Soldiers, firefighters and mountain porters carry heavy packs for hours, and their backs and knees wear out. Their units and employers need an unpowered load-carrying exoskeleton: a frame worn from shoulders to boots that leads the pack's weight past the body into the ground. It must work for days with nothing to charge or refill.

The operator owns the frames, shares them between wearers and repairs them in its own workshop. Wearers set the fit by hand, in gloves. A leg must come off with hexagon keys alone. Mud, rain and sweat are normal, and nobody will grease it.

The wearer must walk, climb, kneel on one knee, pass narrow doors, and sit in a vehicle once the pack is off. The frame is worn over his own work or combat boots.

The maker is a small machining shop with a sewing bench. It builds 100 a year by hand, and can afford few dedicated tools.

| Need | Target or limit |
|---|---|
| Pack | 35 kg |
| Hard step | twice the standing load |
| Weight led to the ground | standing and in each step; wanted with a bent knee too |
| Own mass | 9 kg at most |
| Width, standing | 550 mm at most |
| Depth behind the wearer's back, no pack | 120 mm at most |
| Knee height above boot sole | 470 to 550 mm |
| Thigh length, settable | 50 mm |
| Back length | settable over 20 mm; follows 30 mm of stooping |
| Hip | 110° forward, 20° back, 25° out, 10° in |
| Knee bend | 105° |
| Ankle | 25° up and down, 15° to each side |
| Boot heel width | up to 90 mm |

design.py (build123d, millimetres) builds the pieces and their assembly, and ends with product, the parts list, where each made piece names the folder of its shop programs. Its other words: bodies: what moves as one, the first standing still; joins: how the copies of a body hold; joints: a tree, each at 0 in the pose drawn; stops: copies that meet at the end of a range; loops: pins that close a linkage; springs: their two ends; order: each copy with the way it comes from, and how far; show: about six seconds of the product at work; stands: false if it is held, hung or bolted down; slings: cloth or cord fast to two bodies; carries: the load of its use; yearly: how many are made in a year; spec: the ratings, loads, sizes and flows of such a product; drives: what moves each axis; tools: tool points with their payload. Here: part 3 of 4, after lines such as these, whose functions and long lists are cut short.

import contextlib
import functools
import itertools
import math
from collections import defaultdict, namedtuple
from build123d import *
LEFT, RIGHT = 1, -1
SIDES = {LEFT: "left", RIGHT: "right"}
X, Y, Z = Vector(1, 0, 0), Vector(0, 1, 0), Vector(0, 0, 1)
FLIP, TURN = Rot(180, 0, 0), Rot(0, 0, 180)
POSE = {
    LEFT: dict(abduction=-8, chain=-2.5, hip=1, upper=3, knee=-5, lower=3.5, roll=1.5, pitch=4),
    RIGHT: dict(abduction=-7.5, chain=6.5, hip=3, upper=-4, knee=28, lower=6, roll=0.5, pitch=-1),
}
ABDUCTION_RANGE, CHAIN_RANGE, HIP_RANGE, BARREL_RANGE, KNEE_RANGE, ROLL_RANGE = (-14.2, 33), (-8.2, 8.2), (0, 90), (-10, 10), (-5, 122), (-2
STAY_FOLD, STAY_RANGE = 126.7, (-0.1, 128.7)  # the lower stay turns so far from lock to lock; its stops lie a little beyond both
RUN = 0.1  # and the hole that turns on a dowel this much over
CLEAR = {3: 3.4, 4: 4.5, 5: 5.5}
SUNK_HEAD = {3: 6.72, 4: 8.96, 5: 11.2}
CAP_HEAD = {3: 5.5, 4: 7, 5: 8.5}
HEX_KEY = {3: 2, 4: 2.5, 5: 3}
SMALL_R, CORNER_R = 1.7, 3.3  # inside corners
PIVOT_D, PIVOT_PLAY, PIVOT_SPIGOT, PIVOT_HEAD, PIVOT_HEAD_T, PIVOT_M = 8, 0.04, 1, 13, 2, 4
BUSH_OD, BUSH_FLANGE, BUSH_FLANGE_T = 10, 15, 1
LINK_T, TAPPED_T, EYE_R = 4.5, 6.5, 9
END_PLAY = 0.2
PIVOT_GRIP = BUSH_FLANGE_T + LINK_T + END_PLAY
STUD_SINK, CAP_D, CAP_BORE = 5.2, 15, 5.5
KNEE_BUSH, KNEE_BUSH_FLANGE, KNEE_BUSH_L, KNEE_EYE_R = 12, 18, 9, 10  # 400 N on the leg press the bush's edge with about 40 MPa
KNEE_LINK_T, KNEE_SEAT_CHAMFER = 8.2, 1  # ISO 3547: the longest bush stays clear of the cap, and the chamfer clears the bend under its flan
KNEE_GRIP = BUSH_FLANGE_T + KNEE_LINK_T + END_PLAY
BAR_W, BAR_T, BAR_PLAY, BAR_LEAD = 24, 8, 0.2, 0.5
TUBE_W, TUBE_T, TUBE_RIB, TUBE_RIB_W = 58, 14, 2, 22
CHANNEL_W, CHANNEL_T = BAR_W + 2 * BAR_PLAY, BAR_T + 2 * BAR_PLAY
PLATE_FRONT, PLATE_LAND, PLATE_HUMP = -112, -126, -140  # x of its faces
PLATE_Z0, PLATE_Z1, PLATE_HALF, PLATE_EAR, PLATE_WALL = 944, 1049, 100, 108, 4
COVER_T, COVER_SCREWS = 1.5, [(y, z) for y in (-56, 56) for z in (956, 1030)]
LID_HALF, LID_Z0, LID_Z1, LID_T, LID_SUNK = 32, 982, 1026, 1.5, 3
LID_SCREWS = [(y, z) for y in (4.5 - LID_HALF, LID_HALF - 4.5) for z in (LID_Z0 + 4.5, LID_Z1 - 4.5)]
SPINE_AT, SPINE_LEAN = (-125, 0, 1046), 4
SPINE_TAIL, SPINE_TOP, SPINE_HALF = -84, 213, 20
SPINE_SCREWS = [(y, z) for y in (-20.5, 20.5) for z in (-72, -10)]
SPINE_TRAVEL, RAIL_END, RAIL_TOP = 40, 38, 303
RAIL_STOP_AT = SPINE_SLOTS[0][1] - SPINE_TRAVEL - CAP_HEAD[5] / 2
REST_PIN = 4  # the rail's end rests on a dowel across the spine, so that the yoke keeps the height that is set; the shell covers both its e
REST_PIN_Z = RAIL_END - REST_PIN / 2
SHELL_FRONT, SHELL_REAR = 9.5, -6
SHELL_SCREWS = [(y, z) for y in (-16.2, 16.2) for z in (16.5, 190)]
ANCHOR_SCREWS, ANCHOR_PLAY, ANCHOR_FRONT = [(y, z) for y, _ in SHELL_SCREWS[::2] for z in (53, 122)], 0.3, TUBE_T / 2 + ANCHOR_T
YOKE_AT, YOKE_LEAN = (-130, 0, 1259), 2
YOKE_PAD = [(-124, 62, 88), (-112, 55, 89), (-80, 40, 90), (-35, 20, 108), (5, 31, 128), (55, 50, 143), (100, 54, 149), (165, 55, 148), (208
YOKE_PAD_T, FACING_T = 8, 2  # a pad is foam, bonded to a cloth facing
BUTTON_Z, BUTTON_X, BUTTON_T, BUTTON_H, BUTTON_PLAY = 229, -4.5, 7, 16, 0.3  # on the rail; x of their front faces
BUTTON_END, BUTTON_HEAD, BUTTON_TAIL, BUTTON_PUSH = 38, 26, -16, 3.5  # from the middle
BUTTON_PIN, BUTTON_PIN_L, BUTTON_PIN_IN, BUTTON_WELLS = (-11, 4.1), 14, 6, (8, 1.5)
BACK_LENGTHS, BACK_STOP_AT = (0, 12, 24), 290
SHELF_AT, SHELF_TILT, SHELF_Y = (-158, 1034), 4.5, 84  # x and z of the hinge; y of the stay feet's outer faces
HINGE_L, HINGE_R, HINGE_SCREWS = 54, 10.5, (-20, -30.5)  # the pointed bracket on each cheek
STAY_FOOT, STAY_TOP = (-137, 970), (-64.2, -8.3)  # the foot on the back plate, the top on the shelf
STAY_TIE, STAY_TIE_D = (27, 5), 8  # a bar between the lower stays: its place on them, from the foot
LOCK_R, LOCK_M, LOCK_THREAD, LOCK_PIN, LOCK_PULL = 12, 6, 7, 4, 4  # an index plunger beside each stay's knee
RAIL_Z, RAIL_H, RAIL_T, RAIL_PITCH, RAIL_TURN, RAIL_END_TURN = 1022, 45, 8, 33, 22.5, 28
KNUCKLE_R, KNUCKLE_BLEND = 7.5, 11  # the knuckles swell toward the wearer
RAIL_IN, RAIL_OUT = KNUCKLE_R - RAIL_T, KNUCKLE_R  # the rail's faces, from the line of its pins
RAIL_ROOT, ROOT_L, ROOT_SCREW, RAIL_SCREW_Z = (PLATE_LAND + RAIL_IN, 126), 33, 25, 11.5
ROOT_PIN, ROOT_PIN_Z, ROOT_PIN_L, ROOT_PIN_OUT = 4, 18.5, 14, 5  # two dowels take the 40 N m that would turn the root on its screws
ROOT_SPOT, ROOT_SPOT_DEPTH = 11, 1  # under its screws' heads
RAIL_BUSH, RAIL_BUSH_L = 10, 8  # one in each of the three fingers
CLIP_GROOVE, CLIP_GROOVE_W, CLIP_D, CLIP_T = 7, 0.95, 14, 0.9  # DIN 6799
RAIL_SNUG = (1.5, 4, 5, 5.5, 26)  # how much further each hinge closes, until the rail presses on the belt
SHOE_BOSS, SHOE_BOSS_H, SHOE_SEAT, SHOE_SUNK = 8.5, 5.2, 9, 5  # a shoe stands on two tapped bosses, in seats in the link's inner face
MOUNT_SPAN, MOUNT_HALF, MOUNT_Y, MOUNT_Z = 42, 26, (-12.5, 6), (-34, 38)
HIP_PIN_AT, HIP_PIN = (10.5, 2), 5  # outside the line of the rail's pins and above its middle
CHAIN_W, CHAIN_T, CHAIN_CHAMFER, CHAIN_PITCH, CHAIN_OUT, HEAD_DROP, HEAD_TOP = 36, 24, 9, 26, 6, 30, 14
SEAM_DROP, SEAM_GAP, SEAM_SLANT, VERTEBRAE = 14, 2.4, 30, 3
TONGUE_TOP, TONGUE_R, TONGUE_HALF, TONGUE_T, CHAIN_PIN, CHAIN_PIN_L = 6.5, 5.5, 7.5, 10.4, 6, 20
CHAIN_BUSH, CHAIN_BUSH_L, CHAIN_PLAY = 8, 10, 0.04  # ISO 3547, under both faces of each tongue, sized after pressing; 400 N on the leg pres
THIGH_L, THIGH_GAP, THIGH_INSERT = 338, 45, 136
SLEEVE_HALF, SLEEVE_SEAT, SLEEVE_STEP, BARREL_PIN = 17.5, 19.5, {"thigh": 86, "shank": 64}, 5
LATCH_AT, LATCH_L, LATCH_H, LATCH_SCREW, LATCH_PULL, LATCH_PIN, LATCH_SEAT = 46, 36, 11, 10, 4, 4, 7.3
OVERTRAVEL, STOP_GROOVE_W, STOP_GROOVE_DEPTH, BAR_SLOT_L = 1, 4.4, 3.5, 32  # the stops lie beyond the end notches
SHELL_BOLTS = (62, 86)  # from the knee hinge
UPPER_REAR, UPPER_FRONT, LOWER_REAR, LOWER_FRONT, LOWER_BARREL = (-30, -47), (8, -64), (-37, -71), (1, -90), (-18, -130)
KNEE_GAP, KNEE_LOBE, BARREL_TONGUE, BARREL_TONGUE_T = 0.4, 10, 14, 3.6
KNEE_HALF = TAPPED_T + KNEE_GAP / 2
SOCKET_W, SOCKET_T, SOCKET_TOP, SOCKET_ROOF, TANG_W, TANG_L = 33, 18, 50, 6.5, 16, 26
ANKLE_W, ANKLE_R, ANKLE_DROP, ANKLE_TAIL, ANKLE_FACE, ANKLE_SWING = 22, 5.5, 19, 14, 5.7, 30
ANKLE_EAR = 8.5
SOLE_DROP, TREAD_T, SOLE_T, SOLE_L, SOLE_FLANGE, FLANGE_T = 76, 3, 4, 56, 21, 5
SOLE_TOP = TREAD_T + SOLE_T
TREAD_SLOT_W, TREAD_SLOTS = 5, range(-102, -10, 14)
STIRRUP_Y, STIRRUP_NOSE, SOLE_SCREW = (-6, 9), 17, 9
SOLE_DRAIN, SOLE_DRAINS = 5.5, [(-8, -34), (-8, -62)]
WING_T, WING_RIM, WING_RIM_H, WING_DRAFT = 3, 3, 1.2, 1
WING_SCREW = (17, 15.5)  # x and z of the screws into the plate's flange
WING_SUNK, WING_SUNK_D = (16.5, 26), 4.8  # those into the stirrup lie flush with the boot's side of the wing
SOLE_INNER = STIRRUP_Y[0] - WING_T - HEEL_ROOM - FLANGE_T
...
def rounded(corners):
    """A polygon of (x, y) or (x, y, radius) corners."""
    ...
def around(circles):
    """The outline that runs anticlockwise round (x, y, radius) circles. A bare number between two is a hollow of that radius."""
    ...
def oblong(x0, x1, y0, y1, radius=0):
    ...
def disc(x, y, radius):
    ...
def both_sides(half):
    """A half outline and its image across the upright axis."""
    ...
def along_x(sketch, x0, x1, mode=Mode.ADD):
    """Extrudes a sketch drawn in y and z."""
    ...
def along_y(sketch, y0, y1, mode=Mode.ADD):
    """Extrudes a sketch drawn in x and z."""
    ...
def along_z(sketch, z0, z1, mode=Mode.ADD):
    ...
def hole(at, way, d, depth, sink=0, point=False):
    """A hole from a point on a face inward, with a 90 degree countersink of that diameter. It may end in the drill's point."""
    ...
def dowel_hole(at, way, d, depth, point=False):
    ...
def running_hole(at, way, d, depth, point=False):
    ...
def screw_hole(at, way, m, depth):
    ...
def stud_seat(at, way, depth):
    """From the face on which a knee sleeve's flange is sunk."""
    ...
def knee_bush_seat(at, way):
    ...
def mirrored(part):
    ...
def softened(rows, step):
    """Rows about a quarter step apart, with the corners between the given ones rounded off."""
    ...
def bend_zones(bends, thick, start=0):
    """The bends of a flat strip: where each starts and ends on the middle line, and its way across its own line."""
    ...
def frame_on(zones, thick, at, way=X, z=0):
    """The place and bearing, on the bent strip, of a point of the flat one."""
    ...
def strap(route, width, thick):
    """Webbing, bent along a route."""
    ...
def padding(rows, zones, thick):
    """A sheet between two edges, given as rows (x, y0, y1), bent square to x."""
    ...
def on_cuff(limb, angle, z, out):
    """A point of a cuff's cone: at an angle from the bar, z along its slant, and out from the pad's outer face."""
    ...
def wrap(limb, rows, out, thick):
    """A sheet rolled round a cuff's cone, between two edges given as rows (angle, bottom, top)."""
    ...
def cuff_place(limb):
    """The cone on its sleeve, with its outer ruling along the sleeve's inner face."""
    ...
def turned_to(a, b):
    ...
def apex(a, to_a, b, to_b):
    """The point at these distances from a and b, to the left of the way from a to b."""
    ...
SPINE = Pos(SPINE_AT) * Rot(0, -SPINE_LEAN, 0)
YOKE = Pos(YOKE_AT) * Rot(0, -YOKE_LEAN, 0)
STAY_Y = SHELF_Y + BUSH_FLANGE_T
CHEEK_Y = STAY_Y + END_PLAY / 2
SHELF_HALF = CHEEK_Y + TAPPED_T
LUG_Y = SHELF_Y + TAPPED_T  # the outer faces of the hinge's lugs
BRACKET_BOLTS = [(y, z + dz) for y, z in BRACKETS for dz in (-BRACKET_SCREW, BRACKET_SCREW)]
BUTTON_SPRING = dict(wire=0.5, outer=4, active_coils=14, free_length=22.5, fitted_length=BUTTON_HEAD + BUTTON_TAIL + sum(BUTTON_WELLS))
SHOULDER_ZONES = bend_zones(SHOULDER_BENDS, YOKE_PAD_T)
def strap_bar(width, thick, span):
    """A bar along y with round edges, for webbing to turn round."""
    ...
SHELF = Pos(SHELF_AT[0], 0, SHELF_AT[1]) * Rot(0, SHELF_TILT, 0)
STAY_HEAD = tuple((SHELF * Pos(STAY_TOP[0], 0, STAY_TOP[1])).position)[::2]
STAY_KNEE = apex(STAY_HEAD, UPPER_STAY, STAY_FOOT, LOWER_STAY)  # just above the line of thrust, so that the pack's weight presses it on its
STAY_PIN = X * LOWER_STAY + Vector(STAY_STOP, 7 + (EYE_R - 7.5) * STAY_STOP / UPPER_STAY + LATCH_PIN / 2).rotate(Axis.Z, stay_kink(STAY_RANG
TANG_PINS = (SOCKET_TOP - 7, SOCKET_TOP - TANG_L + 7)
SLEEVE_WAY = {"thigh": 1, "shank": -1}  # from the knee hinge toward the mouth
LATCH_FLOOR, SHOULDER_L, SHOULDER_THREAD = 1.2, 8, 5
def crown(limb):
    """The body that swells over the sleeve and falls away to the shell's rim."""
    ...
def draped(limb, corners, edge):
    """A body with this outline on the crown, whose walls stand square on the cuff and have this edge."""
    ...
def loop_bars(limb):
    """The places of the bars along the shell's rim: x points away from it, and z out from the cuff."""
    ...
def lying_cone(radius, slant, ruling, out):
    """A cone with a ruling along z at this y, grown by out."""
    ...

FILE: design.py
def leg_shell(limb):
    rib, half, top = TUBE_RIB_W / 2 + 0.3, SLEEVE_HALF + 0.3, TUBE_T / 2 + TUBE_RIB
    (width, thick), span = LOOP_BAR, LOOP_W + 1
    floor = lambda out=0: lying_cone(*POCKET_FLOOR[limb], FLOOR_OVER, out)
    with BuildPart() as eye:
        along_z(oblong(-width / 2 - LOOP_SLOT - 5, width / 2 + 0.5, -span / 2 - LOOP_CHEEK, span / 2 + LOOP_CHEEK, 1.5), -thick / 2 - 0.5, thick / 2 + 0.3)
        along_z(oblong(-width / 2 - LOOP_SLOT, width, -span / 2, span / 2), -thick, thick, Mode.SUBTRACT)
        add(strap_bar(width, thick, span + 2))
    with BuildPart() as hollow:
        along_y(rounded(both_sides(SHELL_HOLLOW[limb])), -60, 30)
        add(floor(-SHELL_FLOOR), mode=Mode.INTERSECT)
    with BuildPart() as shell:
        add(crown(limb))
        split(bisect_by=Plane.XY.offset(SHELL_TOP), keep=Keep.BOTTOM)
        add(lying_cone(*CUFF[limb], -TUBE_T / 2, 0), mode=Mode.SUBTRACT)
        add(hollow.part, mode=Mode.SUBTRACT)
        add(draped(limb, both_sides(LEG_SHELL[limb]), RIM_EDGE), mode=Mode.INTERSECT)
        for pocket, side in itertools.product(LEG_POCKETS[limb], SIDES):
            add(draped(limb, [(side * x, z, r) for x, z, r in pocket], POCKET_EDGE) - floor(), mode=Mode.SUBTRACT)
        if limb == "thigh":
            add(draped(limb, THIGH_CROWN_POCKET, POCKET_EDGE) - floor(CROWN_FLOOR), mode=Mode.SUBTRACT)
        add([bar * eye.part for bar in loop_bars(limb)])
        along_z(rounded(both_sides([(half, -30), (half, TUBE_T / 2 + 0.2), (rib + 2 * TUBE_RIB, TUBE_T / 2 + 0.2), (rib, top)])), -THIGH_L, THIGH_L, Mode.SUBTRACT)
        for z in SHELL_BOLTS:
            hole((0, top, SLEEVE_WAY[limb] * z), Y, 5, INSERT_L + 1)
    return shell.part


def make_thigh_shell():
    return leg_shell("thigh")


@functools.cache
def make_shank_shell_left():
    root, (top, bottom) = Vector(BOW_ROOT), BOW_Z
    reach = (Vector(BOW_AT) - root).length
    plane = Plane(root, x_dir=Vector(BOW_AT) - root, z_dir=(Vector(BOW_AT) - root).cross(Z))
    with BuildPart() as bow:
        with BuildLine(plane):
            FilletPolyline((10, top + 12), (reach, top + 4), (reach, bottom - 4), (0, bottom + 4), radius=BOW_R + 2)
        path = bow.pending_edges_as_wire
        sweep(Plane(path @ 0, z_dir=path % 0) * disc(0, 0, BOW_R), path)
    with BuildPart() as shell:
        add(leg_shell("shank"))
        along_y(rounded(SHANK_TIP_FACET), TUBE_T / 2 + TUBE_RIB + 2.5, 30, Mode.SUBTRACT)
        for z0, z1 in SHANK_CHEEK_ENDS:
            along_y(oblong(-SLEEVE_HALF - 5, SLEEVE_HALF + 5, z0, z1), -30, TUBE_T / 2 + 0.2, Mode.SUBTRACT)
        split(bisect_by=Plane.XY.offset(SHANK_TIP), keep=Keep.TOP)
        add(bow.part)
    return shell.part


def make_shank_shell_right():
    return mirrored(make_shank_shell_left())


# ---------------------------------------------------------------- knee

OUTER_LINK, INNER_LINK = math.dist(UPPER_REAR, LOWER_FRONT), math.dist(UPPER_FRONT, LOWER_REAR)


def knee_pins(flexion):
    """The lower rear and front pins, in the upper plate's x and z."""
    span = (Vector(LOWER_FRONT) - Vector(LOWER_REAR)).rotate(Axis.Z, -flexion)
    rear = apex(UPPER_FRONT, INNER_LINK, (UPPER_REAR[0] - span.X, UPPER_REAR[1] - span.Y), OUTER_LINK)
    return rear, (rear[0] + span.X, rear[1] + span.Y)


KNEE_BOSS = math.dist(UPPER_FRONT, knee_pins(KNEE_RANGE[0])[1]) / 2  # the front bosses meet at full extension


def knee_plate(outline, windows, rear, front, way):
    """A plate from its barrel, at the origin, toward way in z. It is half-lapped to the side -way, but for neck and front boss."""
    half, lap = BAR_W / 2, -way * KNEE_GAP / 2
    with BuildPart() as plate:
        along_y(outline, lap, -way * KNEE_HALF)
        along_y(disc(*front, KNEE_BOSS), -KNEE_HALF, KNEE_HALF)
        along_y(oblong(-half, half, way * 11, way * 16), -KNEE_HALF, KNEE_HALF)
        along_x(oblong(-4, 4, 0, way * 11), -half, half)
        along_x(disc(0, 0, KNEE_HALF), -half, half)
        along_x(oblong(-BARREL_TONGUE_T / 2, BARREL_TONGUE_T / 2, 0, -way * BARREL_TONGUE), -half, half)  # stops the hinge in the sleeve
        for window in windows:
            along_y(rounded(window), -KNEE_HALF, KNEE_HALF, Mode.SUBTRACT)
        running_hole((-half, 0, 0), X, BARREL_PIN, BAR_W)
        stud_seat((rear[0], lap, rear[1]), Y * -way, TAPPED_T)
        stud_seat((front[0], -way * KNEE_HALF, front[1]), Y * way, 2 * KNEE_HALF)
    return plate.part


@functools.cache
def make_upper_knee_left():
    half = BAR_W / 2
    outline = around([(half, -11, 0), (-half, -11, 0), (-half, -17, 0), 22, (*UPPER_REAR, KNEE_LOBE), 25, (*UPPER_FRONT, KNEE_LOBE + 1), 70, (half, -17, 0)])
    windows = [[(-3, -20, 2), (-9, -51, 2), (-20, -41, 2)], [(2, -21, 2), (8, -21, 2), (7, -48, 2), (-3, -48, 2)]]
    return knee_plate(outline, windows, UPPER_REAR, UPPER_FRONT, -1)


def make_upper_knee_right():
    return mirrored(make_upper_knee_left())


LOWER_PINS = [(x - LOWER_BARREL[0], z - LOWER_BARREL[1]) for x, z in (LOWER_REAR, LOWER_FRONT)]


@functools.cache
def make_lower_knee_left():
    half, (rear, front) = BAR_W / 2, LOWER_PINS
    outline = around([(-half, 11, 0), (half, 11, 0), (half, 13, 0), 18, (*front, KNEE_LOBE + 1), 25, (*rear, KNEE_LOBE), 60, (-half, 17, 0)])
    windows = [[(-8, 20, 2), (5, 20, 2), (-11, 37, 2)], [(4, 25, 2), (10, 29, 2), (3, 40, 2), (-3, 33, 2)], [(-6, 35, 2), (3, 46, 2), (-15, 46, 2)]]
    return knee_plate(outline, windows, rear, front, 1)


def make_lower_knee_right():
    return mirrored(make_lower_knee_left())

def knee_link(length):
    with BuildPart() as link:
        along_y(around([(0, 0, KNEE_EYE_R), 70, (length, 0, KNEE_EYE_R), 70]), 0, KNEE_LINK_T)
        chamfer(link.faces().sort_by(Axis.Y)[-1].edges(), 0.8)
        for x in (0, length):
            knee_bush_seat((x, 0, 0), Y)
    return link.part


def make_outer_knee_link():
    return knee_link(OUTER_LINK)


def make_inner_knee_link():
    return knee_link(INNER_LINK)


# ---------------------------------------------------------------- ankle and foot

def make_ankle_socket():
    """The origin is the roll pin."""
    half, thick = SOCKET_W / 2, SOCKET_T / 2
    with BuildPart() as socket:
        along_z(oblong(-half, half, -thick, thick, 3), SOCKET_ROOF, SOCKET_TOP)
        along_z(oblong(-half - 1, half + 1, -thick - 1, thick + 1, 4), SOCKET_TOP - 3, SOCKET_TOP)
        for way in (-1, 1):
            along_x(rounded(both_sides([(ANKLE_R, -ANKLE_R, ANKLE_R), (ANKLE_R, SOCKET_ROOF)])), way * (ANKLE_W / 2 + 0.2), way * half)
        along_z(oblong(-14, 14, -BAR_T / 2 - RUN, BAR_T / 2 + RUN, CORNER_R), SOCKET_TOP - TANG_L, SOCKET_TOP, Mode.SUBTRACT)
        along_z(oblong(-9, 9, -4.5, 4.5, CORNER_R), SOCKET_ROOF, SOCKET_TOP - TANG_L - 4, Mode.SUBTRACT)  # a lightening pocket
        dowel_hole((-half, 0, 0), X, BARREL_PIN, SOCKET_W)
        for z in TANG_PINS:
            dowel_hole((0, -thick, z), Y, LATCH_PIN, SOCKET_T)
    return socket.part


def make_ankle_link():
    """Its two ears meet the socket's roof at the ends of the roll."""
    outer, half, end = ANKLE_FACE + TAPPED_T, ANKLE_W / 2, -ANKLE_DROP - ANKLE_TAIL
    with BuildPart() as link:
        along_x(rounded([(ANKLE_FACE, end), (outer, end), (outer, -3), (ANKLE_EAR, 3.6), (2.5, 5.2), (-2.5, 5.2), (-ANKLE_EAR, 3.6), (-ANKLE_EAR, 1.5), (-3, -5), (ANKLE_FACE, -5)]), -half, half)
        along_y(rounded(both_sides([(half, end, 3), (half, 10)])), -outer, outer, Mode.INTERSECT)
        running_hole((-half, 0, 0), X, BARREL_PIN, ANKLE_W)
        stud_seat((0, outer, -ANKLE_DROP), -Y, TAPPED_T)
    return link.part


EYE_Y = ANKLE_FACE - BUSH_FLANGE_T


def make_stirrup():
    """The origin is the ankle's pitch pivot. The link's tail swings in a fan, whose horns are the stops."""
    foot, (y0, y1), half = SOLE_TOP - SOLE_DROP, STIRRUP_Y, ANKLE_W / 2
    horn, corner = (Vector(half, z).rotate(Axis.Z, ANKLE_SWING) for z in (-8, -ANKLE_TAIL - 3))
    with BuildPart() as stirrup:
        along_y(around([(-25, foot, 0), (25, foot, 0), (18, -6, 4), (0, 0, 11.5), (-18, -6, 4)]), y0, y1)
        along_z(rounded(both_sides([(30, y0), (STIRRUP_NOSE + 13, y1 - 13), (STIRRUP_NOSE, y1)])), foot, 20, Mode.INTERSECT)
        along_y(oblong(-30, 30, -12, 20), y0, EYE_Y - KNEE_LINK_T, Mode.SUBTRACT)
        along_y(rounded(both_sides([(8, -19, 10), (corner.X, corner.Y, SMALL_R), (horn.X, horn.Y), (30, horn.Y), (30, 20)])), EYE_Y, y1, Mode.SUBTRACT)
        along_y(oblong(-9, 9, foot + 6, -24, 5), y1 - 4, y1, Mode.SUBTRACT)
        along_y(oblong(-12, 12, foot + 17, -21, 5), y0, y0 + 7.5, Mode.SUBTRACT)
        for z in (foot + 23, foot + 38):
            hole((0, y1 - 4, z), -Y, 5.5, y1 - y0)
        knee_bush_seat((0, EYE_Y, 0), -Y)
        for way in (-1, 1):
            hole((way * SOLE_SCREW, 0, foot), Z, 4, 12)
            hole((way * WING_SUNK[0], y0, WING_SUNK[1] - SOLE_DROP), Y, 4, 9, point=True)
    return stirrup.part


def sole_outline(inner):
    """The foot plate from this y outward; its outer end follows the stirrup's foot."""
    half, y1 = SOLE_L / 2, STIRRUP_Y[1]
    return rounded(both_sides([(half, inner), (half, y1 - half + STIRRUP_NOSE, 4), (STIRRUP_NOSE, y1)]))


def make_foot_plate():
    """Lies under the boot's heel, on its tread; the ground is z = 0."""
    with BuildPart() as plate:
        along_z(sole_outline(SOLE_INNER), TREAD_T, SOLE_TOP)
        along_z(oblong(-SOLE_L / 2, SOLE_L / 2, SOLE_INNER, SOLE_INNER + FLANGE_T), SOLE_TOP, SOLE_FLANGE)
        for way in (-1, 1):
            screw_hole((way * SOLE_SCREW, 0, TREAD_T), Z, 4, SOLE_T)
            hole((way * WING_SCREW[0], SOLE_INNER, WING_SCREW[1]), Y, 5, FLANGE_T)
        for x, y in SOLE_DRAINS:
            hole((x, y, TREAD_T), Z, SOLE_DRAIN, SOLE_T)
    return plate.part


def make_tread():
    """Grips the ground, and keeps the plate and its screws off it."""
    with BuildPart() as tread:
        along_z(sole_outline(SOLE_INNER), 0, TREAD_T)
        for y in TREAD_SLOTS:
            along_z(oblong(6 - SOLE_L / 2, SOLE_L / 2 - 6, y - TREAD_SLOT_W / 2, y + TREAD_SLOT_W / 2, TREAD_SLOT_W / 2), 0, TREAD_T, Mode.SUBTRACT)
        for way in (-1, 1):
            hole((way * SOLE_SCREW, 0, 0), Z, SUNK_HEAD[4] + 0.5, TREAD_T)
    return tread.part


HEEL_Z = sum(WING_TAB) / 2
TIP_FRAME = Rot(0, 0, WING_BEARING) * Pos(TIP_CURL[0], WING_TIP_Y)  # where the curl over the instep starts
HEEL_FRAME = Pos(HEEL_CURL[0], HEEL_Z) * TURN * Rot(0, 0, -HEEL_LEAN)


def boot_room(out):
    """All that lies on the boot's side of the wing's outer face, and so far beyond that face."""
    rooms = []
    for frame, (_, radius, angle) in ((HEEL_FRAME, HEEL_CURL), (TIP_FRAME, TIP_CURL)):
        bend = radius + WING_T + out
        corner = bend * math.tan(math.radians(angle / 2))
        profile = rounded([(-250, -out), (corner, -out, bend), (corner + 100 / math.tan(math.radians(angle)), 100 - out), (-250, 100 - out)])
        rooms.append(frame * Solid.extrude(Plane.XZ.offset(200) * profile, Y * 400))
    return rooms[0] & rooms[1]


def heel_slot():
    """Its section, across x."""
    return oblong(HEEL_Z - HEEL_W / 2 - 1, HEEL_Z + HEEL_W / 2 + 1, HEEL_EDGE[1] - WING_SLOT, HEEL_EDGE[1], 1)


@functools.cache
def make_boot_wing_left():
    """For the boot's left side: z points to the boot."""
    outline, (reach, rise) = rounded(WING), past_curl(TIP_CURL, WING_TIP_L)
    edge = INSTEP_EDGE[0] + WING_T / 2 * math.sin(math.radians(TIP_CURL[2]))
    with BuildSketch() as border:
        add(outline)
        offset(amount=-0.8)
        add(offset(outline, -0.8 - WING_RIM, mode=Mode.PRIVATE), mode=Mode.SUBTRACT)
        add([oblong(-100, 100, 0, WING_RIM_FROM), oblong(-100, WING_RIM_TO, 0, 120), oblong(-100, 0, 0, HEEL_Z), disc(0, SOLE_DROP, CAP_D / 2 + 4), TIP_FRAME * oblong(edge - WING_SLOT - 3, 80, -60, 60)], mode=Mode.SUBTRACT)
    with BuildPart() as rim:
        along_z(border.sketch, -WING_RIM_H, 30)
        add(boot_room(WING_RIM_H), mode=Mode.INTERSECT)
        add(boot_room(-1), mode=Mode.SUBTRACT)
    with BuildPart() as wing:
        extrude(Plane.XY * outline, past_curl(HEEL_CURL, WING_TAB_L)[1], dir=Z, taper=WING_DRAFT)
        add(boot_room(0), mode=Mode.INTERSECT)
        add(boot_room(-WING_T), mode=Mode.SUBTRACT)
        add(TIP_FRAME * Pos(reach, 0, rise) * Rot(0, -TIP_CURL[2], 0) * Solid.make_box(50, 100, 20, Plane((0, -50, -10))), mode=Mode.SUBTRACT)
        add(rim.part)
        along_z(TIP_FRAME * oblong(edge - WING_SLOT, edge, -INSTEP_W / 2 - 0.5, INSTEP_W / 2 + 0.5, 1), 0, 30, Mode.SUBTRACT)
        along_x(heel_slot(), -70, HEEL_CURL[0], Mode.SUBTRACT)
        for z, x, count in WING_ROWS:
            for k in range(count):
                hole((x + k * WING_PITCH, z, -1), Z, WING_HOLE, 15)
        for way in (-1, 1):
            hole((way * WING_SCREW[0], WING_SCREW[1], 0), Z, CLEAR[5], WING_T)
            hole((way * WING_SUNK[0], WING_SUNK[1], WING_T), -Z, WING_SUNK_D, WING_T, SUNK_HEAD[4])
            hole((way * WING_SUNK[0], WING_SUNK[1], WING_T), Z, SUNK_HEAD[4], 1)
    return wing.part


def make_boot_wing_right():
    with BuildPart() as wing:
        add(make_boot_wing_left())
        mirror(about=Plane.XY.offset(WING_T / 2), mode=Mode.REPLACE)
    return wing.part


# ---------------------------------------------------------------- pads and straps

def whole_length(rows):
    """Rows from the middle of the back outward, and their image."""
    return [(-x, *rest) for x, *rest in reversed(rows[1:])] + list(rows)


def belt_zones():
    """The bends round the waist, from the belt's left end to its right."""
    hip, front = (BELT_SIDE, -90, BELT_HIP_R, 0), (BELT_SIDE, -BELT_FRONT, BELT_FRONT_R, 0)
    half = BELT_BACK + BELT_SIDE + sum(zone.length for zone in bend_zones([hip, front], BELT_T))
    return bend_zones([(0, *front[1:]), hip, (2 * BELT_BACK, *hip[1:]), front], BELT_T, -half)


def layer(rows, zones, whole, out, thick, base):
    """One layer of a pad that is whole thick, at out from its inner face: rows, bends, thickness and a point that stays flat."""
    gains = [math.radians(abs(zone.angle)) * (out + (thick - whole) / 2) for zone in zones]
    gained = lambda x: sum(gain * min(max((x - zone.start) / zone.length, 0), 1) for gain, zone in zip(gains, zones))
    moved = lambda x: x + gained(x) - gained(base[0])
    bends = [zone._replace(origin=X * moved(zone.start), length=zone.length + gain, radius=zone.radius + out) for zone, gain in zip(zones, gains)]
    return [(moved(x), y0, y1) for x, y0, y1 in rows], bends, thick, base


BELT_ROWS = softened(whole_length(BELT_EDGE), 30)
PADS = {"Waist pad": layer(BELT_ROWS, belt_zones(), BELT_T, 0, BELT_T - FACING_T, (0, RAIL_Z)), "Waist facing": layer(BELT_ROWS, belt_zones(), BELT_T, BELT_T - FACING_T, FACING_T, (0, RAIL_Z))}
for side, hand in SIDES.items():
    rows, base = [(x, side * inner, side * outer) for x, inner, outer in softened(YOKE_PAD, 30)], (-20, side * 70)
    PADS[f"Shoulder pad {hand}"] = layer(rows, SHOULDER_ZONES, YOKE_PAD_T, FACING_T, YOKE_PAD_T - FACING_T, base)
    PADS[f"Shoulder facing {hand}"] = layer(rows, SHOULDER_ZONES, YOKE_PAD_T, 0, FACING_T, base)


def pad_piece(name):
    rows, zones, thick, base = PADS[name]
    with BuildPart() as piece:
        add(Pos(base) * frame_on(zones, thick, base).inverse() * padding(rows, zones, thick))
    return piece.part


def make_waist_pad():
    return pad_piece("Waist pad")


def make_waist_facing():
    return pad_piece("Waist facing")


def make_shoulder_pad_left():
    return pad_piece("Shoulder pad left")


def make_shoulder_pad_right():
    return pad_piece("Shoulder pad right")


def make_shoulder_facing_left():
    return pad_piece("Shoulder facing left")


def make_shoulder_facing_right():
    return pad_piece("Shoulder facing right")


def make_back_cover():
    with BuildPart() as cover:
        along_z(rounded(both_sides(BACK_COVER)), 0, COVER_T)
        for x, y in COVER_SCREWS:
            hole((x, y, 0), Z, CLEAR[4], COVER_T)
    return cover.part


def band(route, width, thick=WEB_T):
    with BuildPart() as webbing:
        add(strap(route, width, thick))
    return webbing.part


def other_hand(route):
    return Route([(flat, angle, radius, -skew) for flat, angle, radius, skew in route.bends], route.tail, [(*sweep[:3], -sweep[3]) for sweep in route.sweeps])


STRAPS = {  # route and width
    "Lower strap left": (lower_strap(0), WEB_W), "Lower strap right": (other_hand(lower_strap(1)), WEB_W),
    "Upper strap left": (UPPER_STRAP, WEB_W), "Upper strap right": (other_hand(UPPER_STRAP), WEB_W),
    "Hip strap left": (HIP_STRAP, HIP_STRAP_W), "Hip strap right": (other_hand(HIP_STRAP), HIP_STRAP_W),
    "Waist strap": (WAIST_STRAP, WEB_W), "Chest strap": (CHEST_STRAP, CHEST_W),
    "Shoulder loop": (SHOULDER_LOOP, HIP_STRAP_W), "Pack loop": (PACK_LOOP, CHEST_W), "Belt keeper": (BELT_KEEPER, 15),
    "Chest keeper": (keeper_route(CHEST_W - 1, 2 * WEB_T), 10),
    "Heel strap": (HEEL_STRAP, HEEL_W), "Instep strap": (INSTEP_STRAP, INSTEP_W), "Cuff loop": (CUFF_LOOP, LOOP_W), "Bow strap": (BOW_STRAP, BOW_W),
    "Waist adjuster": (WAIST_ADJUSTER, WEB_W), "Chest adjuster": (CHEST_ADJUSTER, CHEST_W),
}


def make_lower_strap_left():
    return band(*STRAPS["Lower strap left"])


def make_lower_strap_right():
    return band(*STRAPS["Lower strap right"])


def make_upper_strap_left():
    return band(*STRAPS["Upper strap left"])


def make_upper_strap_right():
    return band(*STRAPS["Upper strap right"])


def make_hip_strap_left():
    return band(*STRAPS["Hip strap left"])


def make_hip_strap_right():
    return band(*STRAPS["Hip strap right"])


def make_waist_strap():
    return band(*STRAPS["Waist strap"])


def make_chest_strap():
    return band(*STRAPS["Chest strap"])


def make_shoulder_loop():
    return band(*STRAPS["Shoulder loop"])


def make_pack_loop():
    return band(*STRAPS["Pack loop"])


def make_belt_keeper():
    return band(*STRAPS["Belt keeper"])


def make_chest_keeper():
    return band(*STRAPS["Chest keeper"])


def make_heel_strap():
    return band(*STRAPS["Heel strap"])


def make_instep_strap():
    return band(*STRAPS["Instep strap"])


def make_cuff_loop():
    return band(*STRAPS["Cuff loop"])


def make_bow_strap():
    return band(*STRAPS["Bow strap"])


def make_waist_adjuster():
    return band(*STRAPS["Waist adjuster"])


def make_chest_adjuster():
    return band(*STRAPS["Chest adjuster"])


def patch_rows(span, z0, z1):
    """A strip of so many degrees, with cut corners."""
    return softened([(-span / 2, z0 + 4, z1 - 4), (2 - span / 2, z0, z1), (span / 2 - 2, z0, z1), (span / 2, z0 + 4, z1 - 4)], 24)


WRAPS = {}  # limb, edges, distance out from the pad's outer face, thickness
for limb in CUFF:
    name, rows = limb.capitalize(), softened(CUFF_PAD[limb], 20)
    for hand, edges in (("left", rows), ("right", [(-angle, z0, z1) for angle, z0, z1 in reversed(rows)])):
        WRAPS[f"{name} pad {hand}"] = limb, edges, -CUFF_T, CUFF_T - CUFF_FACING_T
        WRAPS[f"{name} facing {hand}"] = limb, edges, -CUFF_FACING_T, CUFF_FACING_T
    WRAPS[f"{name} band"] = limb, softened(whole_length(CUFF_BAND[limb]), 24), BAND_OUT, BAND_T
    WRAPS[f"{name} tab"] = limb, patch_rows(*CUFF_TAB[limb][1:]), BAND_OUT + BAND_T, BAND_T
    WRAPS[f"{name} patch"] = limb, patch_rows(*CUFF_PATCH[limb][1:]), BAND_OUT + BAND_T, 2 * BAND_T


def access_holes(name):
    """Their z, in a piece that lies over the shell's screws."""
    limb, _, out, _ = WRAPS[name]
    return [SLEEVE_WAY[limb] * z for z in SHELL_BOLTS if out < 0]


def cuff_piece(name):
    limb = WRAPS[name][0]
    with BuildPart() as piece:
        add(wrap(*WRAPS[name]))
        for z in access_holes(name):
            hole(on_cuff(limb, 0, z, 1), on_cuff(limb, 0, z, 0) - on_cuff(limb, 0, z, 1), CUFF_ACCESS, CUFF_T + 2)
    return piece.part


def make_thigh_pad_left():
    return cuff_piece("Thigh pad left")


def make_thigh_pad_right():
    return cuff_piece("Thigh pad right")


def make_thigh_facing_left():
    return cuff_piece("Thigh facing left")


def make_thigh_facing_right():
    return cuff_piece("Thigh facing right")


def make_thigh_band():
    return cuff_piece("Thigh band")


def make_thigh_tab():
    return cuff_piece("Thigh tab")


def make_thigh_patch():
    return cuff_piece("Thigh patch")


def make_shank_pad_left():
    return cuff_piece("Shank pad left")


def make_shank_pad_right():
    return cuff_piece("Shank pad right")


def make_shank_facing_left():
    return cuff_piece("Shank facing left")


def make_shank_facing_right():
    return cuff_piece("Shank facing right")


def make_shank_band():
    return cuff_piece("Shank band")


def make_shank_tab():
    return cuff_piece("Shank tab")


def make_shank_patch():
    return cuff_piece("Shank patch")


# ---------------------------------------------------------------- bought parts

def screw(m, length, head, key_at, key):
    """head: its outline from the shank outward and up to the axis."""
    with BuildPart() as bolt:
        with BuildSketch(Plane.XZ):
            Polygon((0, -length), (0.4 * m, -length), (m / 2, 0.1 * m - length), *head, align=None)
        revolve(axis=Axis.Z)
        with BuildSketch(Plane.XY.offset(key_at)):
            RegularPolygon(key / 2, 6, major_radius=False)
        extrude(amount=-0.4 * m, mode=Mode.SUBTRACT)
    return bolt.part


def make_sunk_screw(m, length):
    """ISO 10642"""
    return screw(m, length, [(m / 2, (m - SUNK_HEAD[m]) / 2), (SUNK_HEAD[m] / 2, 0), (0, 0)], 0, HEX_KEY[m])


def make_button_screw(m, length):
    """ISO 7380"""
    return screw(m, length, [(m / 2, 0), (0.95 * m, 0), (0.95 * m, 0.08 * m), (0.86 * m, 0.22 * m), (0.64 * m, 0.41 * m), (0.38 * m, 0.55 * m), (0, 0.55 * m)], 0.55 * m, HEX_KEY[m])


def make_cap_screw(m, length):
    """ISO 4762"""
    r = CAP_HEAD[m] / 2
    return screw(m, length, [(m / 2, 0), (r, 0), (r, 0.9 * m), (0.9 * r, m), (0, m)], m, m - 1)


def make_dowel(d, length):
    """ISO 8734"""
    lead = 0.16 * d
    tip = d / 2 - lead * math.tan(math.radians(15))
    with BuildPart() as pin:
        with BuildSketch(Plane.XZ):
            Polygon((0, 0), (tip, 0), (d / 2, lead), (d / 2, length - lead), (tip, length), (0, length), align=None)
        revolve(axis=Axis.Z)
    return pin.part


def make_pull_dowel():
    """DIN 7979: a screw in its end draws it out of a blind hole."""
    with BuildPart() as pin:
        add(make_dowel(CHAIN_PIN, CHAIN_PIN_L))
        hole((0, 0, 0), Z, 4, 6)
    return pin.part


def make_shoulder_screw():
    """4 x 8, M3"""
    with BuildPart() as bolt:
        with BuildSketch(Plane.XZ):
            Polygon((0, -SHOULDER_THREAD), (1.2, -SHOULDER_THREAD), (1.5, 0.3 - SHOULDER_THREAD), (1.5, -0.8), (1.1, -0.8), (1.1, 0), (2, 0), (2, SHOULDER_L), (3.5, SHOULDER_L), (3.5, SHOULDER_L + 2.7), (3.2, SHOULDER_L + 3), (0, SHOULDER_L + 3), align=None)
        revolve(axis=Axis.Z)
        with BuildSketch(Plane.XY.offset(SHOULDER_L + 3)):
            RegularPolygon(1, 6, major_radius=False)
        extrude(amount=-1.5, mode=Mode.SUBTRACT)
    return bolt.part


def make_flanged_bush(shaft, outside, flange, link):
    bore, body = shaft / 2, outside / 2
    with BuildPart() as bush:
        with BuildSketch(Plane.XZ):
            Polygon((bore, -link), (body - 0.45, -link), (body, 0.8 - link), (body, 0), (flange / 2, 0), (flange / 2, BUSH_FLANGE_T), (bore + 0.3, BUSH_FLANGE_T), (bore, BUSH_FLANGE_T - 0.3), align=None)
        revolve(axis=Axis.Z)
    return bush.part


def make_wrapped_bush(bore, outside, length):
    """ISO 3547"""
    with BuildPart() as bush:
        Cylinder(outside / 2, length, align=(Align.CENTER, Align.CENTER, Align.MIN))
        chamfer(bush.edges().filter_by(GeomType.CIRCLE), 0.3)
        Hole(bore / 2)
    return bush.part


def make_clip():
    """DIN 6799; it is open toward +x."""
    with BuildPart() as clip:
        with BuildSketch():
            Circle(CLIP_D / 2)
            Circle(CLIP_GROOVE / 2, mode=Mode.SUBTRACT)
            Rectangle(CLIP_D, 0.84 * CLIP_GROOVE, align=(Align.MIN, Align.CENTER), mode=Mode.SUBTRACT)
        extrude(amount=CLIP_T)
    return clip.part


def make_lock_body():
    """Of an index plunger: its hexagon seats on z = 0."""
    with BuildPart() as body:
        Cylinder(LOCK_M / 2, LOCK_THREAD, align=(Align.CENTER, Align.CENTER, Align.MAX))
        chamfer(body.edges().group_by(Axis.Z)[0], 0.5)
        with BuildSketch():
            RegularPolygon(4, 6, major_radius=False)
        extrude(amount=4)
        Hole(LOCK_PIN / 2 + 0.03)
    return body.part


def make_lock_pin():
    """The index plunger's pin and knob; its spring lies in the body."""
    pin, tip = LOCK_PIN / 2, -LOCK_THREAD - LOCK_PULL
    with BuildPart() as plunger:
        with BuildSketch(Plane.XZ):
            add(rounded([(0, tip), (pin - 0.3, tip), (pin, tip + 0.3), (pin, 4), (3.5, 4), (3.5, 8, 2), (6, 10, 1), (6, 13, 1.5), (0, 13)]))
        revolve(axis=Axis.Z)
    return plunger.part


def make_insert():
    with BuildPart() as insert:
        Cylinder(5 / 2, INSERT_L, align=(Align.CENTER, Align.CENTER, Align.MAX))
        Hole(4 / 2)
    return insert.part


def make_strip(length, width, thick):
    """Tape that lies flat, from x = 0 on."""
    with BuildPart() as strip:
        Box(length, width, thick, align=(Align.MIN, Align.CENTER, Align.MIN))
    return strip.part


def make_cuff_tape(limb):
    _, span, z0, z1 = CUFF_TAPE[limb]
    with BuildPart() as tape:
        add(wrap(limb, [(span * (k / 12 - 0.5), z0, z1) for k in range(13)], 0, FLAT_TAPE_T))
    return tape.part


def make_strap_ring():
    """For 38 mm webbing; its two bars lie at x = 0 and x = RING_GAP."""
    half = WEB_W / 2 + LOOP_R + 2
    with BuildPart() as ring:
        path = oblong(0, RING_GAP, -half, half, 3).outer_wire()
        sweep(Plane(path @ 0, z_dir=path % 0) * disc(0, 0, LOOP_R), path)
    return ring.part


def make_strap_slider():
    """For two plies of 38 mm webbing. Their pull bends them hard round its three bars, and so locks the outer one on the inner."""
    with BuildPart() as slider:
        with BuildSketch():
            RectangleRounded(SLIDER_L, SLIDER_W, 3)
            with GridLocations(SLIDER_BAR + SLIDER_SLOT[0], 0, 2, 1):
                RectangleRounded(*SLIDER_SLOT, 1, mode=Mode.SUBTRACT)
        extrude(amount=SLIDER_T)
        chamfer([edge for face in slider.faces().filter_by(Axis.Z) for edge in face.edges()], 0.6)
    return slider.part


BUCKLE = {  # by the strap's width: width, height, length, socket, slot, bar, wall, mouth
    CHEST_W: (31, 8, 49, 31, 3.5, 3.2, 1.4, 6),
    WEB_W: (43.5, 8.5, 63, 41, 4, 4, 1.5, 7.5),
}


def make_buckle_socket(web):
    w, h, _, length, slot, bar, wall, mouth = BUCKLE[web]
    deep = length - 1.6 * bar - slot
    with BuildPart() as socket:
        with BuildSketch():
            add(oblong(-length, 0, -w / 2, w / 2, 0.1 * w))
            with Locations([(-mouth - 0.45 * (deep - mouth), side * 0.62 * w) for side in SIDES]):
                Ellipse(0.42 * (deep - mouth), 0.27 * w, mode=Mode.SUBTRACT)
        extrude(amount=h)
        along_y(rounded([(0, 0), (0, h), (-0.7 * deep, h), (-length, 0.72 * h), (-length, 0.28 * h), (-0.7 * deep, 0)]), -w, w, Mode.INTERSECT)
        along_z(oblong(-deep, 0, -0.42 * w, 0.42 * w), wall, h - wall, Mode.SUBTRACT)
        along_z(oblong(-mouth - 0.86 * (deep - mouth), -mouth, -w, w), wall, h - wall, Mode.SUBTRACT)
        along_z(oblong(bar - length, bar - length + slot, -web / 2 - 0.5, web / 2 + 0.5), 0, h, Mode.SUBTRACT)
    return socket.part


def make_buckle_plug(web):
    w, h, closed, socket, slot, bar, wall, mouth = BUCKLE[web]
    tip, base, arm, thick = socket - 1.6 * bar - slot - 1, closed - socket, 0.42 * w - 0.2, 0.09 * w
    prong = [(1, arm - thick), (1, arm), (-mouth - 0.2, arm), (-mouth - 0.2, w / 2), (-(mouth + tip) / 2, 0.47 * w), (-tip, 0.24 * w), (-tip, 0.17 * w), (-(mouth + tip) / 2, arm - thick)]
    with BuildPart() as plug:
        along_y(rounded([(0.1, 0), (0.1, h), (0.2 * base, h), (base, 0.7 * h), (base, 0.3 * h), (0.2 * base, 0)]), -w / 2, w / 2)
        fillet(plug.edges().group_by(Axis.X)[-1].filter_by(Axis.Z), 0.1 * w)
        for side in SIDES:
            along_z(rounded([(x, side * y) for x, y in prong]), wall + 0.2, h - wall - 0.2)
        along_z(oblong(1 - 0.84 * tip, 1, -0.06 * w, 0.06 * w), wall + 0.2, h - wall - 0.2)
        for end in (base - bar, base - 2 * bar - slot):
            along_z(oblong(end - slot, end, -web / 2 - 0.5, web / 2 + 0.5), 0, h, Mode.SUBTRACT)
    return plug.part


# ---------------------------------------------------------------- putting it together

PLACES, BODIES, ORDER = defaultdict(list), defaultdict(list), []
JOINS, JOINTS, STOPS, LOOPS, SPRINGS, SLINGS, BENCHES = [], [], [], [], [], [], [ORDER]
SPREAD = {side: {f"{hand} abduction": 14} for side, hand in SIDES.items()}  # a leg swings clear of the other
WORN = dict(holds_by="load", posed=True)  # nobody sets these by hand: they swing freely between their stops, and follow the leg that is strapped to them


def point(place, at=(0, 0, 0)):
    return list((place * Pos(at)).position)


def heading(place, way):
    return list((place * Pos(way)).position - place.position)


def facing(at, way, x=None):
    return Location(Plane(at, x_dir=x, z_dir=way))


def across(place):
    """Its image on the right side, for a piece that is even about its own x and z."""
    image = lambda v: (v[0], -v[1], v[2])
    return facing(image(point(place)), image(heading(place, Z)), image(heading(place, X)))


def slanted(at, y, angle, out=1):
    """A link at (x, z) and y that points at this angle, with its own y toward out."""
    return Pos(at[0], y, at[1]) * Rot(0, -angle, 0) * Rot(90 - 90 * out, 0, 0)


def put(name, body, place, way=Z, travel=25, to=None, by=None):
    """Adds a copy that comes from way, in its own frame."""
    PLACES[name].append(place)
    copy = f"{name}-{len(PLACES[name])}"
    BODIES[body].append(copy)
    BENCHES[-1].append({"put": [copy], **({"from": heading(place, way), "travel": travel} if way else {"in_place": "threaded"})})
    if to:
        JOINS.append([copy, to, by])
    return copy


@contextlib.contextmanager
def aside(place, way, travel=25):
    """What is put meanwhile is built on a bench of its own, and then brought from way."""
    BENCHES.append([])
    yield
    steps = BENCHES.pop()
    name = f"group {sum('group' in step for step in ORDER) + 1}"
    ORDER.append({"group": name, "steps": steps})
    BENCHES[-1].append({"put": [f"@{name}"], "from": heading(place, way), "travel": travel})


def together(*parts):
    """The parts of one bought unit, just put, go in as one."""
    BENCHES[-1][-len(parts):] = [{**BENCHES[-1][-1], "put": list(parts)}]
    return parts


def bolt(kind, m, length, body, place):
    return put(f"{kind} screw M{m}x{length}", body, place, Z, length + 5)  # with medium-strength threadlocker, which no join names


def dowel(d, length, body, place, into):
    """Pressed in along the place's z, from its origin on."""
    return put(f"Dowel {d}x{length}", body, place, -Z, length + 5, into, "press")


def bush(body, face, link, name="Flanged bush"):
    return put(name, body, face * Pos(0, 0, BUSH_FLANGE_T) * FLIP, Z, 10, link, "press")


def pivot(body, face):
    put("Pivot sleeve", body, face, Z, 12)
    bolt("Countersunk", PIVOT_M, 14, body, face * Pos(0, 0, PIVOT_GRIP + PIVOT_HEAD_T))


def stud(body, face, plate):
    put("Knee sleeve", body, face, -Z, 2 * KNEE_HALF + KNEE_GRIP + 2, plate, "press")


def capped(body, face):
    put("Pivot cap", body, face * Pos(0, 0, KNEE_GRIP), Z, 10)
    bolt("Countersunk", PIVOT_M, 10, body, face * Pos(0, 0, KNEE_GRIP + PIVOT_HEAD_T))


def joint(name, on, moves, place, axis, limits=None, now=0, kind="hinge", ends=(), **more):
    """ends: the pairs of copies that meet at the two limits."""
    span = {"range": [round(limit - now, 2) for limit in limits]} if limits else {}
    JOINTS.append({"name": name, "type": kind, "on": on, "moves": moves, "at": point(place), "axis": heading(place, axis), **span, **more})
    STOPS.extend({"joint": name, "at": at, "between": list(pair)} for at, pair in zip(span.get("range", ()), ends) if pair)


def stay_locks(pull):
    return {f"{hand} stay lock": pull for hand in SIDES.values()}

def fit_shelf():
    hinge_at, lower_at, upper_at = SHELF_AT, turned_to(STAY_FOOT, STAY_KNEE), turned_to(STAY_KNEE, STAY_HEAD)
    face = lambda at, side, y=SHELF_Y, out=1: facing((at[0], side * y, at[1]), Y * side * out)
    for side in SIDES:
        put("Shelf bracket", "frame", slanted(hinge_at, side * LUG_Y, 0, side), -X)
        put("Stay foot", "frame", slanted(STAY_FOOT, side * SHELF_Y, 0, side), -X)
    for y, z in BRACKET_BOLTS:
        bolt("Cap", 4, 12, "frame", facing((PLATE_LAND + PLATE_WALL, y, z), X))
    put("Plate lid", "frame", facing((PLATE_HUMP + LID_SUNK, 0, 0), -X, -Y), Z, 10)
    for y, z in LID_SCREWS:
        bolt("Button", 3, 6, "frame", facing((PLATE_HUMP + LID_SUNK - LID_T, y, z), -X))
    with aside(SHELF, -X, 40):
        deck = put("Shelf deck", "shelf", SHELF)
        for side in SIDES:
            bush("shelf", face(STAY_HEAD, side, CHEEK_Y - BUSH_FLANGE_T), deck)
    joint("shelf", "frame", "shelf", Pos(hinge_at[0], 0, hinge_at[1]), -Y)
    for side, hand in SIDES.items():
        upper_body, lower_body = f"{hand} upper stay", "lower stays"
        with aside(SHELF, Y * side):
            hinge = put("Hinge bracket", "shelf", SHELF * slanted((0, 0), side * SHELF_HALF, 0, side))
            bush("shelf", face(hinge_at, side, SHELF_HALF - BUSH_FLANGE_T), hinge)
        for x in HINGE_SCREWS:
            bolt("Countersunk", 4, 10, "shelf", SHELF * facing((x, side * (SHELF_HALF + LINK_T), 0), Y * side))
        pivot("frame", face(hinge_at, side, LUG_Y))
        place = slanted(STAY_KNEE, side * SHELF_Y, upper_at, side)
        lock = place * facing((LOCK_R, -TAPPED_T, 0), -Y)
        upper = put("Upper stay", upper_body, place, -Y, 10)
        pivot(upper_body, face(STAY_HEAD, side))
        place = slanted(STAY_FOOT, side * (STAY_Y + LINK_T / 2) - LINK_T / 2, lower_at)
        with aside(SHELF, Y * side):
            lower = put("Lower stay", lower_body, place)
            for at in (STAY_FOOT, STAY_KNEE):
                bush(lower_body, face(at, side), lower)
            pin = dowel(LATCH_PIN, 10, lower_body, place * facing((STAY_PIN.X, LINK_T * (side > 0), STAY_PIN.Y), Y * -side), lower)
        pivot("frame", face(STAY_FOOT, side))
        if side == LEFT:
            put("Stay tie", lower_body, slanted(STAY_FOOT, 0, lower_at) * Pos(STAY_TIE[0], 0, STAY_TIE[1]), -Y, 12)
        bolt("Button", 4, 10, lower_body, place * facing((STAY_TIE[0], LINK_T * (side > 0), STAY_TIE[1]), Y * side))
        pivot(upper_body, face(STAY_KNEE, side))
        case, plunger = together(put("Stay lock body", upper_body, lock, Z, 15), put("Stay lock pin", f"{hand} stay lock", lock, Z, 15))
        joint(f"{hand} stay lock", upper_body, f"{hand} stay lock", lock, Z, (0, LOCK_PULL), kind="slide", ends=((plunger, case), None))
        if side == LEFT:  # the tie makes one body of both lower stays
            joint("stays", "frame", lower_body, face(STAY_FOOT, side), Z * -side, STAY_RANGE, ends=((pin, upper), (lower, deck)), holds_by=[plunger, lower], after=stay_locks(LOCK_PULL))
        joint(f"{hand} stay knee", lower_body, upper_body, face(STAY_KNEE, side), Z * -side)
        LOOPS.append({"between": [upper_body, "shelf"], "at": point(face(STAY_HEAD, side)), "axis": [0, 1, 0]})


def fit_spine():
    with aside(SPINE, X, 40):
        spine = put("Spine", "frame", SPINE)
        rest = dowel(REST_PIN, 2 * SPINE_HALF, "frame", SPINE * facing((0, SPINE_HALF, REST_PIN_Z), -Y), spine)
        shell = put("Spine shell", "frame", SPINE, X)
        for y, z in SHELL_SCREWS:
            bolt("Button", 4, 10, "frame", SPINE * facing((SHELL_FRONT, y, z), X))
        anchor = put("Strap plate", "frame", SPINE * facing((TUBE_T / 2, 0, 0), X, Y), Z, 10)
        for y, z in ANCHOR_SCREWS:
            bolt("Button", 4, 10, "frame", SPINE * facing((ANCHOR_FRONT, y, z), X))
    for y, z in SPINE_SCREWS:
        bolt("Cap", 5, 16, "frame", SPINE * facing((TUBE_T / 2 - 5.5, y, z), X))
    with aside(SPINE, Z, SPINE_TOP):
        rail = put("Spine rail", "spine rail", SPINE)
        for way in (-1, 1):
            put("Glide strip", "spine rail", SPINE * facing((way * BAR_T / 2, 0, SPINE_TOP - 1), X * way, -Z), Z, 10, rail, "glue")
    stop = bolt("Cap", 5, 8, "spine rail", SPINE * facing((-BAR_T / 2, 0, RAIL_STOP_AT), -X))
    yoke = put("Yoke", "yoke", YOKE, Z.rotate(Axis.Y, YOKE_LEAN - SPINE_LEAN), RAIL_TOP - SPINE_TOP + 5)
    keeper = bolt("Cap", 5, 8, "spine rail", SPINE * facing((BAR_T / 2, 0, BACK_STOP_AT), X))
    joint("spine", "frame", "spine rail", SPINE * Pos(0, 0, SPINE_TOP), Z, (0, SPINE_TRAVEL), kind="slide", ends=((rail, rest), (stop, spine)), holds_by="load")  # it floats with the wearer's back; under the full pack its strips drag with about 60 N
    seats, names = {side: SPINE * facing((BUTTON_X, 0, BUTTON_Z), X, Y * side) for side in SIDES}, {side: f"{hand} yoke button" for side, hand in SIDES.items()}
    buttons, well = {}, (BUTTON_HEAD + BUTTON_WELLS[0], -BUTTON_PIN[1], -BUTTON_T / 2)
    for side, at in seats.items():
        with aside(at, X, BUTTON_END - BUTTON_TAIL):
            buttons[side] = put("Yoke button", names[side], at)
            spring = put("Button spring", names[side], at * facing(well, -X), Z, 12)
        SPRINGS.append({"copy": spring, "from": [names[side], point(at, well)], "to": [names[-side], point(at * Pos(-BUTTON_SPRING["fitted_length"], 0), well)]})
    for side, at in seats.items():
        pin = dowel(LATCH_PIN, BUTTON_PIN_L, names[side], at * facing((*BUTTON_PIN, BUTTON_PIN_L - BUTTON_PIN_IN), -Z), buttons[side])
        joint(names[side], "yoke", names[side], at, -X, (0, BUTTON_PUSH), kind="slide", ends=((pin, rail), (pin, yoke)))
    joint("back length", "spine rail", "yoke", SPINE * Pos(0, 0, BUTTON_Z), Z, (0, BACK_LENGTHS[-1] + OVERTRAVEL), kind="slide", ends=((keeper, yoke), (keeper, yoke)), holds_by=[pin, rail], after=dict.fromkeys(names.values(), BUTTON_PUSH))
    return shell, anchor, yoke


def fit_hip(side, middle):
    """The mount and the chain that hangs in it. Gives the mount, the fork and the fork's place."""
    hand, pose, about, out = SIDES[side], POSE[side], Rot(0, 0, 90 - 90 * side), Y * side
    top, body = middle * Pos(0, side * HIP_PIN_AT[0], HIP_PIN_AT[1]), f"{hand} hip head"
    mount = put("Hip mount", f"{hand} hip mount", middle * about)
    place = top * Rot(side * pose["abduction"], 0, 0)
    held = put("Hip head", body, place * about, Y, 30)
    dowel(HIP_PIN, 50, f"{hand} hip mount", top * about * facing(X * (MOUNT_HALF - 1), -X), mount)
    joint(f"{hand} abduction", f"{hand} hip mount", body, top, X * side, ABDUCTION_RANGE, pose["abduction"], ends=((held, mount), (held, mount)), **WORN)
    place = place * Pos(0, side * CHAIN_OUT, -HEAD_DROP)
    for k in range(1, VERTEBRAE + 2):
        pin, place, moves = place, place * Rot(0, -pose["chain"], 0), f"{hand} vertebra {k}" if k <= VERTEBRAE else f"{hand} hip fork"
        with aside(place, -Z):
            link = put("Vertebra", moves, place * about) if k <= VERTEBRAE else put(f"Hip fork {hand}", moves, place)
            put("Chain bush", moves, pin * facing(out * -CHAIN_BUSH_L / 2, out), -Z, 10, link, "press")
        put("Pull dowel", body, pin * facing(out * -CHAIN_T / 2, out), -Z, CHAIN_PIN_L + 5, held, "press")
        joint(f"{moves} hinge", body, moves, pin, -Y, CHAIN_RANGE, pose["chain"], ends=((link, held), (link, held)), after=SPREAD[side], **WORN)
        place, body, held = place * Pos(0, 0, -CHAIN_PITCH * (k <= VERTEBRAE)), moves, link
    return mount, held, place


def fit_rail(side):
    """Gives the middle link's place, and the hip fork and the rail's end with theirs. The hinges follow the waist, and let the leg turn in and out."""
    hand, body = SIDES[side], "frame"
    place = Pos(RAIL_ROOT[0], side * RAIL_ROOT[1], RAIL_Z) * Rot(90 - 90 * side, 0, 0) * Rot(0, 0, 90)

    def bushed(name, body, place, way, x=0):
        """A piece with a bush in each finger of its knuckle at x; the middle one goes in first."""
        with aside(place, way):
            piece = put(name, body, place)
            put("Rail bush", body, place * facing((x, 0, RAIL_BUSH_L / 2), -Z), -Z, RAIL_H / 2 + RAIL_BUSH_L, piece, "press")
            for up in (-1, 1):
                put("Rail bush", body, place * facing((x, 0, up * RAIL_H / 2), Z * -up), -Z, 12, piece, "press")
        return piece

    def knuckle(k, on, moves, at, pair, turn=RAIL_TURN):
        """The pin goes with the second of the pair, which has two fingers."""
        carrier, upright = on if pair[1] in BODIES[on] else moves, at * Rot(90 - 90 * side, 0, 0)
        pin = put("Rail pin", carrier, upright * Pos(0, 0, RAIL_H / 2), Z, RAIL_H + 8)
        put("Rail clip", carrier, upright * facing(Z * (-RAIL_H / 2 - END_PLAY), -Z, Y * -side), -X, 14, pin, "snap")
        joint(f"{moves} hinge", on, moves, at, Z, (-turn - RAIL_SNUG[k - 1], 0), -turn, ends=(None, pair), after=SPREAD[side])

    for z in (-ROOT_PIN_Z, ROOT_PIN_Z):
        dowel(ROOT_PIN, ROOT_PIN_L, body, place * facing((-ROOT_SCREW, RAIL_IN + ROOT_PIN_OUT, z), -Y), BACK_PLATE)
    held = bushed("Rail root", body, place, Y)
    for z in (-RAIL_SCREW_Z, RAIL_SCREW_Z):
        bolt("Button", 5, 16, body, place * facing((-ROOT_SCREW, RAIL_OUT - ROOT_SPOT_DEPTH, z), Y))
    links = []
    for k in (1, 2, 3):
        place, moves = place * Rot(0, 0, -RAIL_TURN), f"{hand} rail link {k}"
        link = bushed("Rail link", moves, place, X, RAIL_PITCH)
        knuckle(k, body, moves, place, (held, link))
        if k != 2:
            put("Rail shoe", moves, place * Pos(RAIL_PITCH / 2, SHOE_SUNK - KNUCKLE_R), -Y)
            for z in (-RAIL_SCREW_Z, RAIL_SCREW_Z):
                bolt("Button", 5, 14, moves, place * facing((RAIL_PITCH / 2, RAIL_OUT - 2.5, z), Y))
        links.append(place)
        place, body, held = place * Pos(RAIL_PITCH, 0), moves, link
    place = place * Rot(0, 0, -RAIL_TURN)
    with aside(place, X):
        mount, *fork = fit_hip(side, Pos((place * Pos(MOUNT_SPAN, 0)).position))
    knuckle(4, body, f"{hand} hip mount", place, (held, mount))
    place = place * Pos(2 * MOUNT_SPAN, 0) * Rot(0, 0, -RAIL_END_TURN)
    end = bushed("Rail end", f"{hand} rail end", place, X)
    knuckle(5, f"{hand} hip mount", f"{hand} rail end", place, (end, mount), RAIL_END_TURN)
    return links[1], fork, (end, place)


def fit_cuff(limb, side, body, place):
    """Gives the sleeve. place is its frame, with y toward the wearer's left. The cuff is sewn into the shell, and both slide on from the knee."""
    hand, name, about = SIDES[side], limb.capitalize(), Rot(0, 0, 90 - 90 * side)
    tube = put(f"{name} sleeve {hand}", body, place)
    cone = place * about * cuff_place(limb)
    at = lambda angle: Rot(0, 0, -side * angle)
    with aside(place, Z * -SLEEVE_WAY[limb], 215):
        shell = put("Thigh shell", body, place * about) if limb == "thigh" else put(f"Shank shell {hand}", body, place)
        for z in SHELL_BOLTS:
            put("Insert M4", body, place * facing((0, side * (TUBE_T / 2 + TUBE_RIB), SLEEVE_WAY[limb] * z), Y * -side), Z, 10, shell, "press")  # knurled, and melted in
        cloth = put(f"{name} facing {hand}", body, cone, None)
        put(f"{name} pad {hand}", body, cone, None, to=cloth, by="glue")
        for bar in loop_bars(limb):  # each loop is a closed ring, captive on its bar
            put("Cuff loop", body, place * (bar if side == LEFT else across(bar)) * Pos(0, 0, -LOOP_BAR[1] / 2 - WEB_T), None, to=cloth, by="sew")
    for z in SHELL_BOLTS:
        bolt("Countersunk", 4, 10, body, place * facing((0, side * CHANNEL_T / 2, SLEEVE_WAY[limb] * z), Y * -side))
    tape = put(f"{name} tape", body, cone * at(CUFF_TAPE[limb][0]), None, to=cloth, by="sew")
    outer = cone * Pos((at(CUFF_SEAM) * Pos(0, -BAND_OUT)).position)
    webbing = put(f"{name} band", body, outer * TURN, None, to=cloth, by="sew")
    JOINS.append([tape, webbing, "sew"])
    for piece, angle in [("tab", CUFF_TAB[limb][0]), ("patch", CUFF_PATCH[limb][0]), *[("patch", CUFF_GRIP)] * (limb == "shank")]:
        put(f"{name} {piece}", body, outer * at(angle), Y, 10, webbing, "sew")
    if limb == "shank":
        run = (-BOW_SPAN).rotate(Axis.Z, math.degrees(math.acos(BOW_RUN / BOW_SPAN.length)))
        bar = facing((*BOW_AT, sum(BOW_Z) / 2), Z.cross(run), run)
        JOINS.append([put("Bow strap", body, looped(BOW_STRAP, place * (bar if side == LEFT else across(bar))), None, to=webbing, by="sew"), shell, "tie"])
    return tube
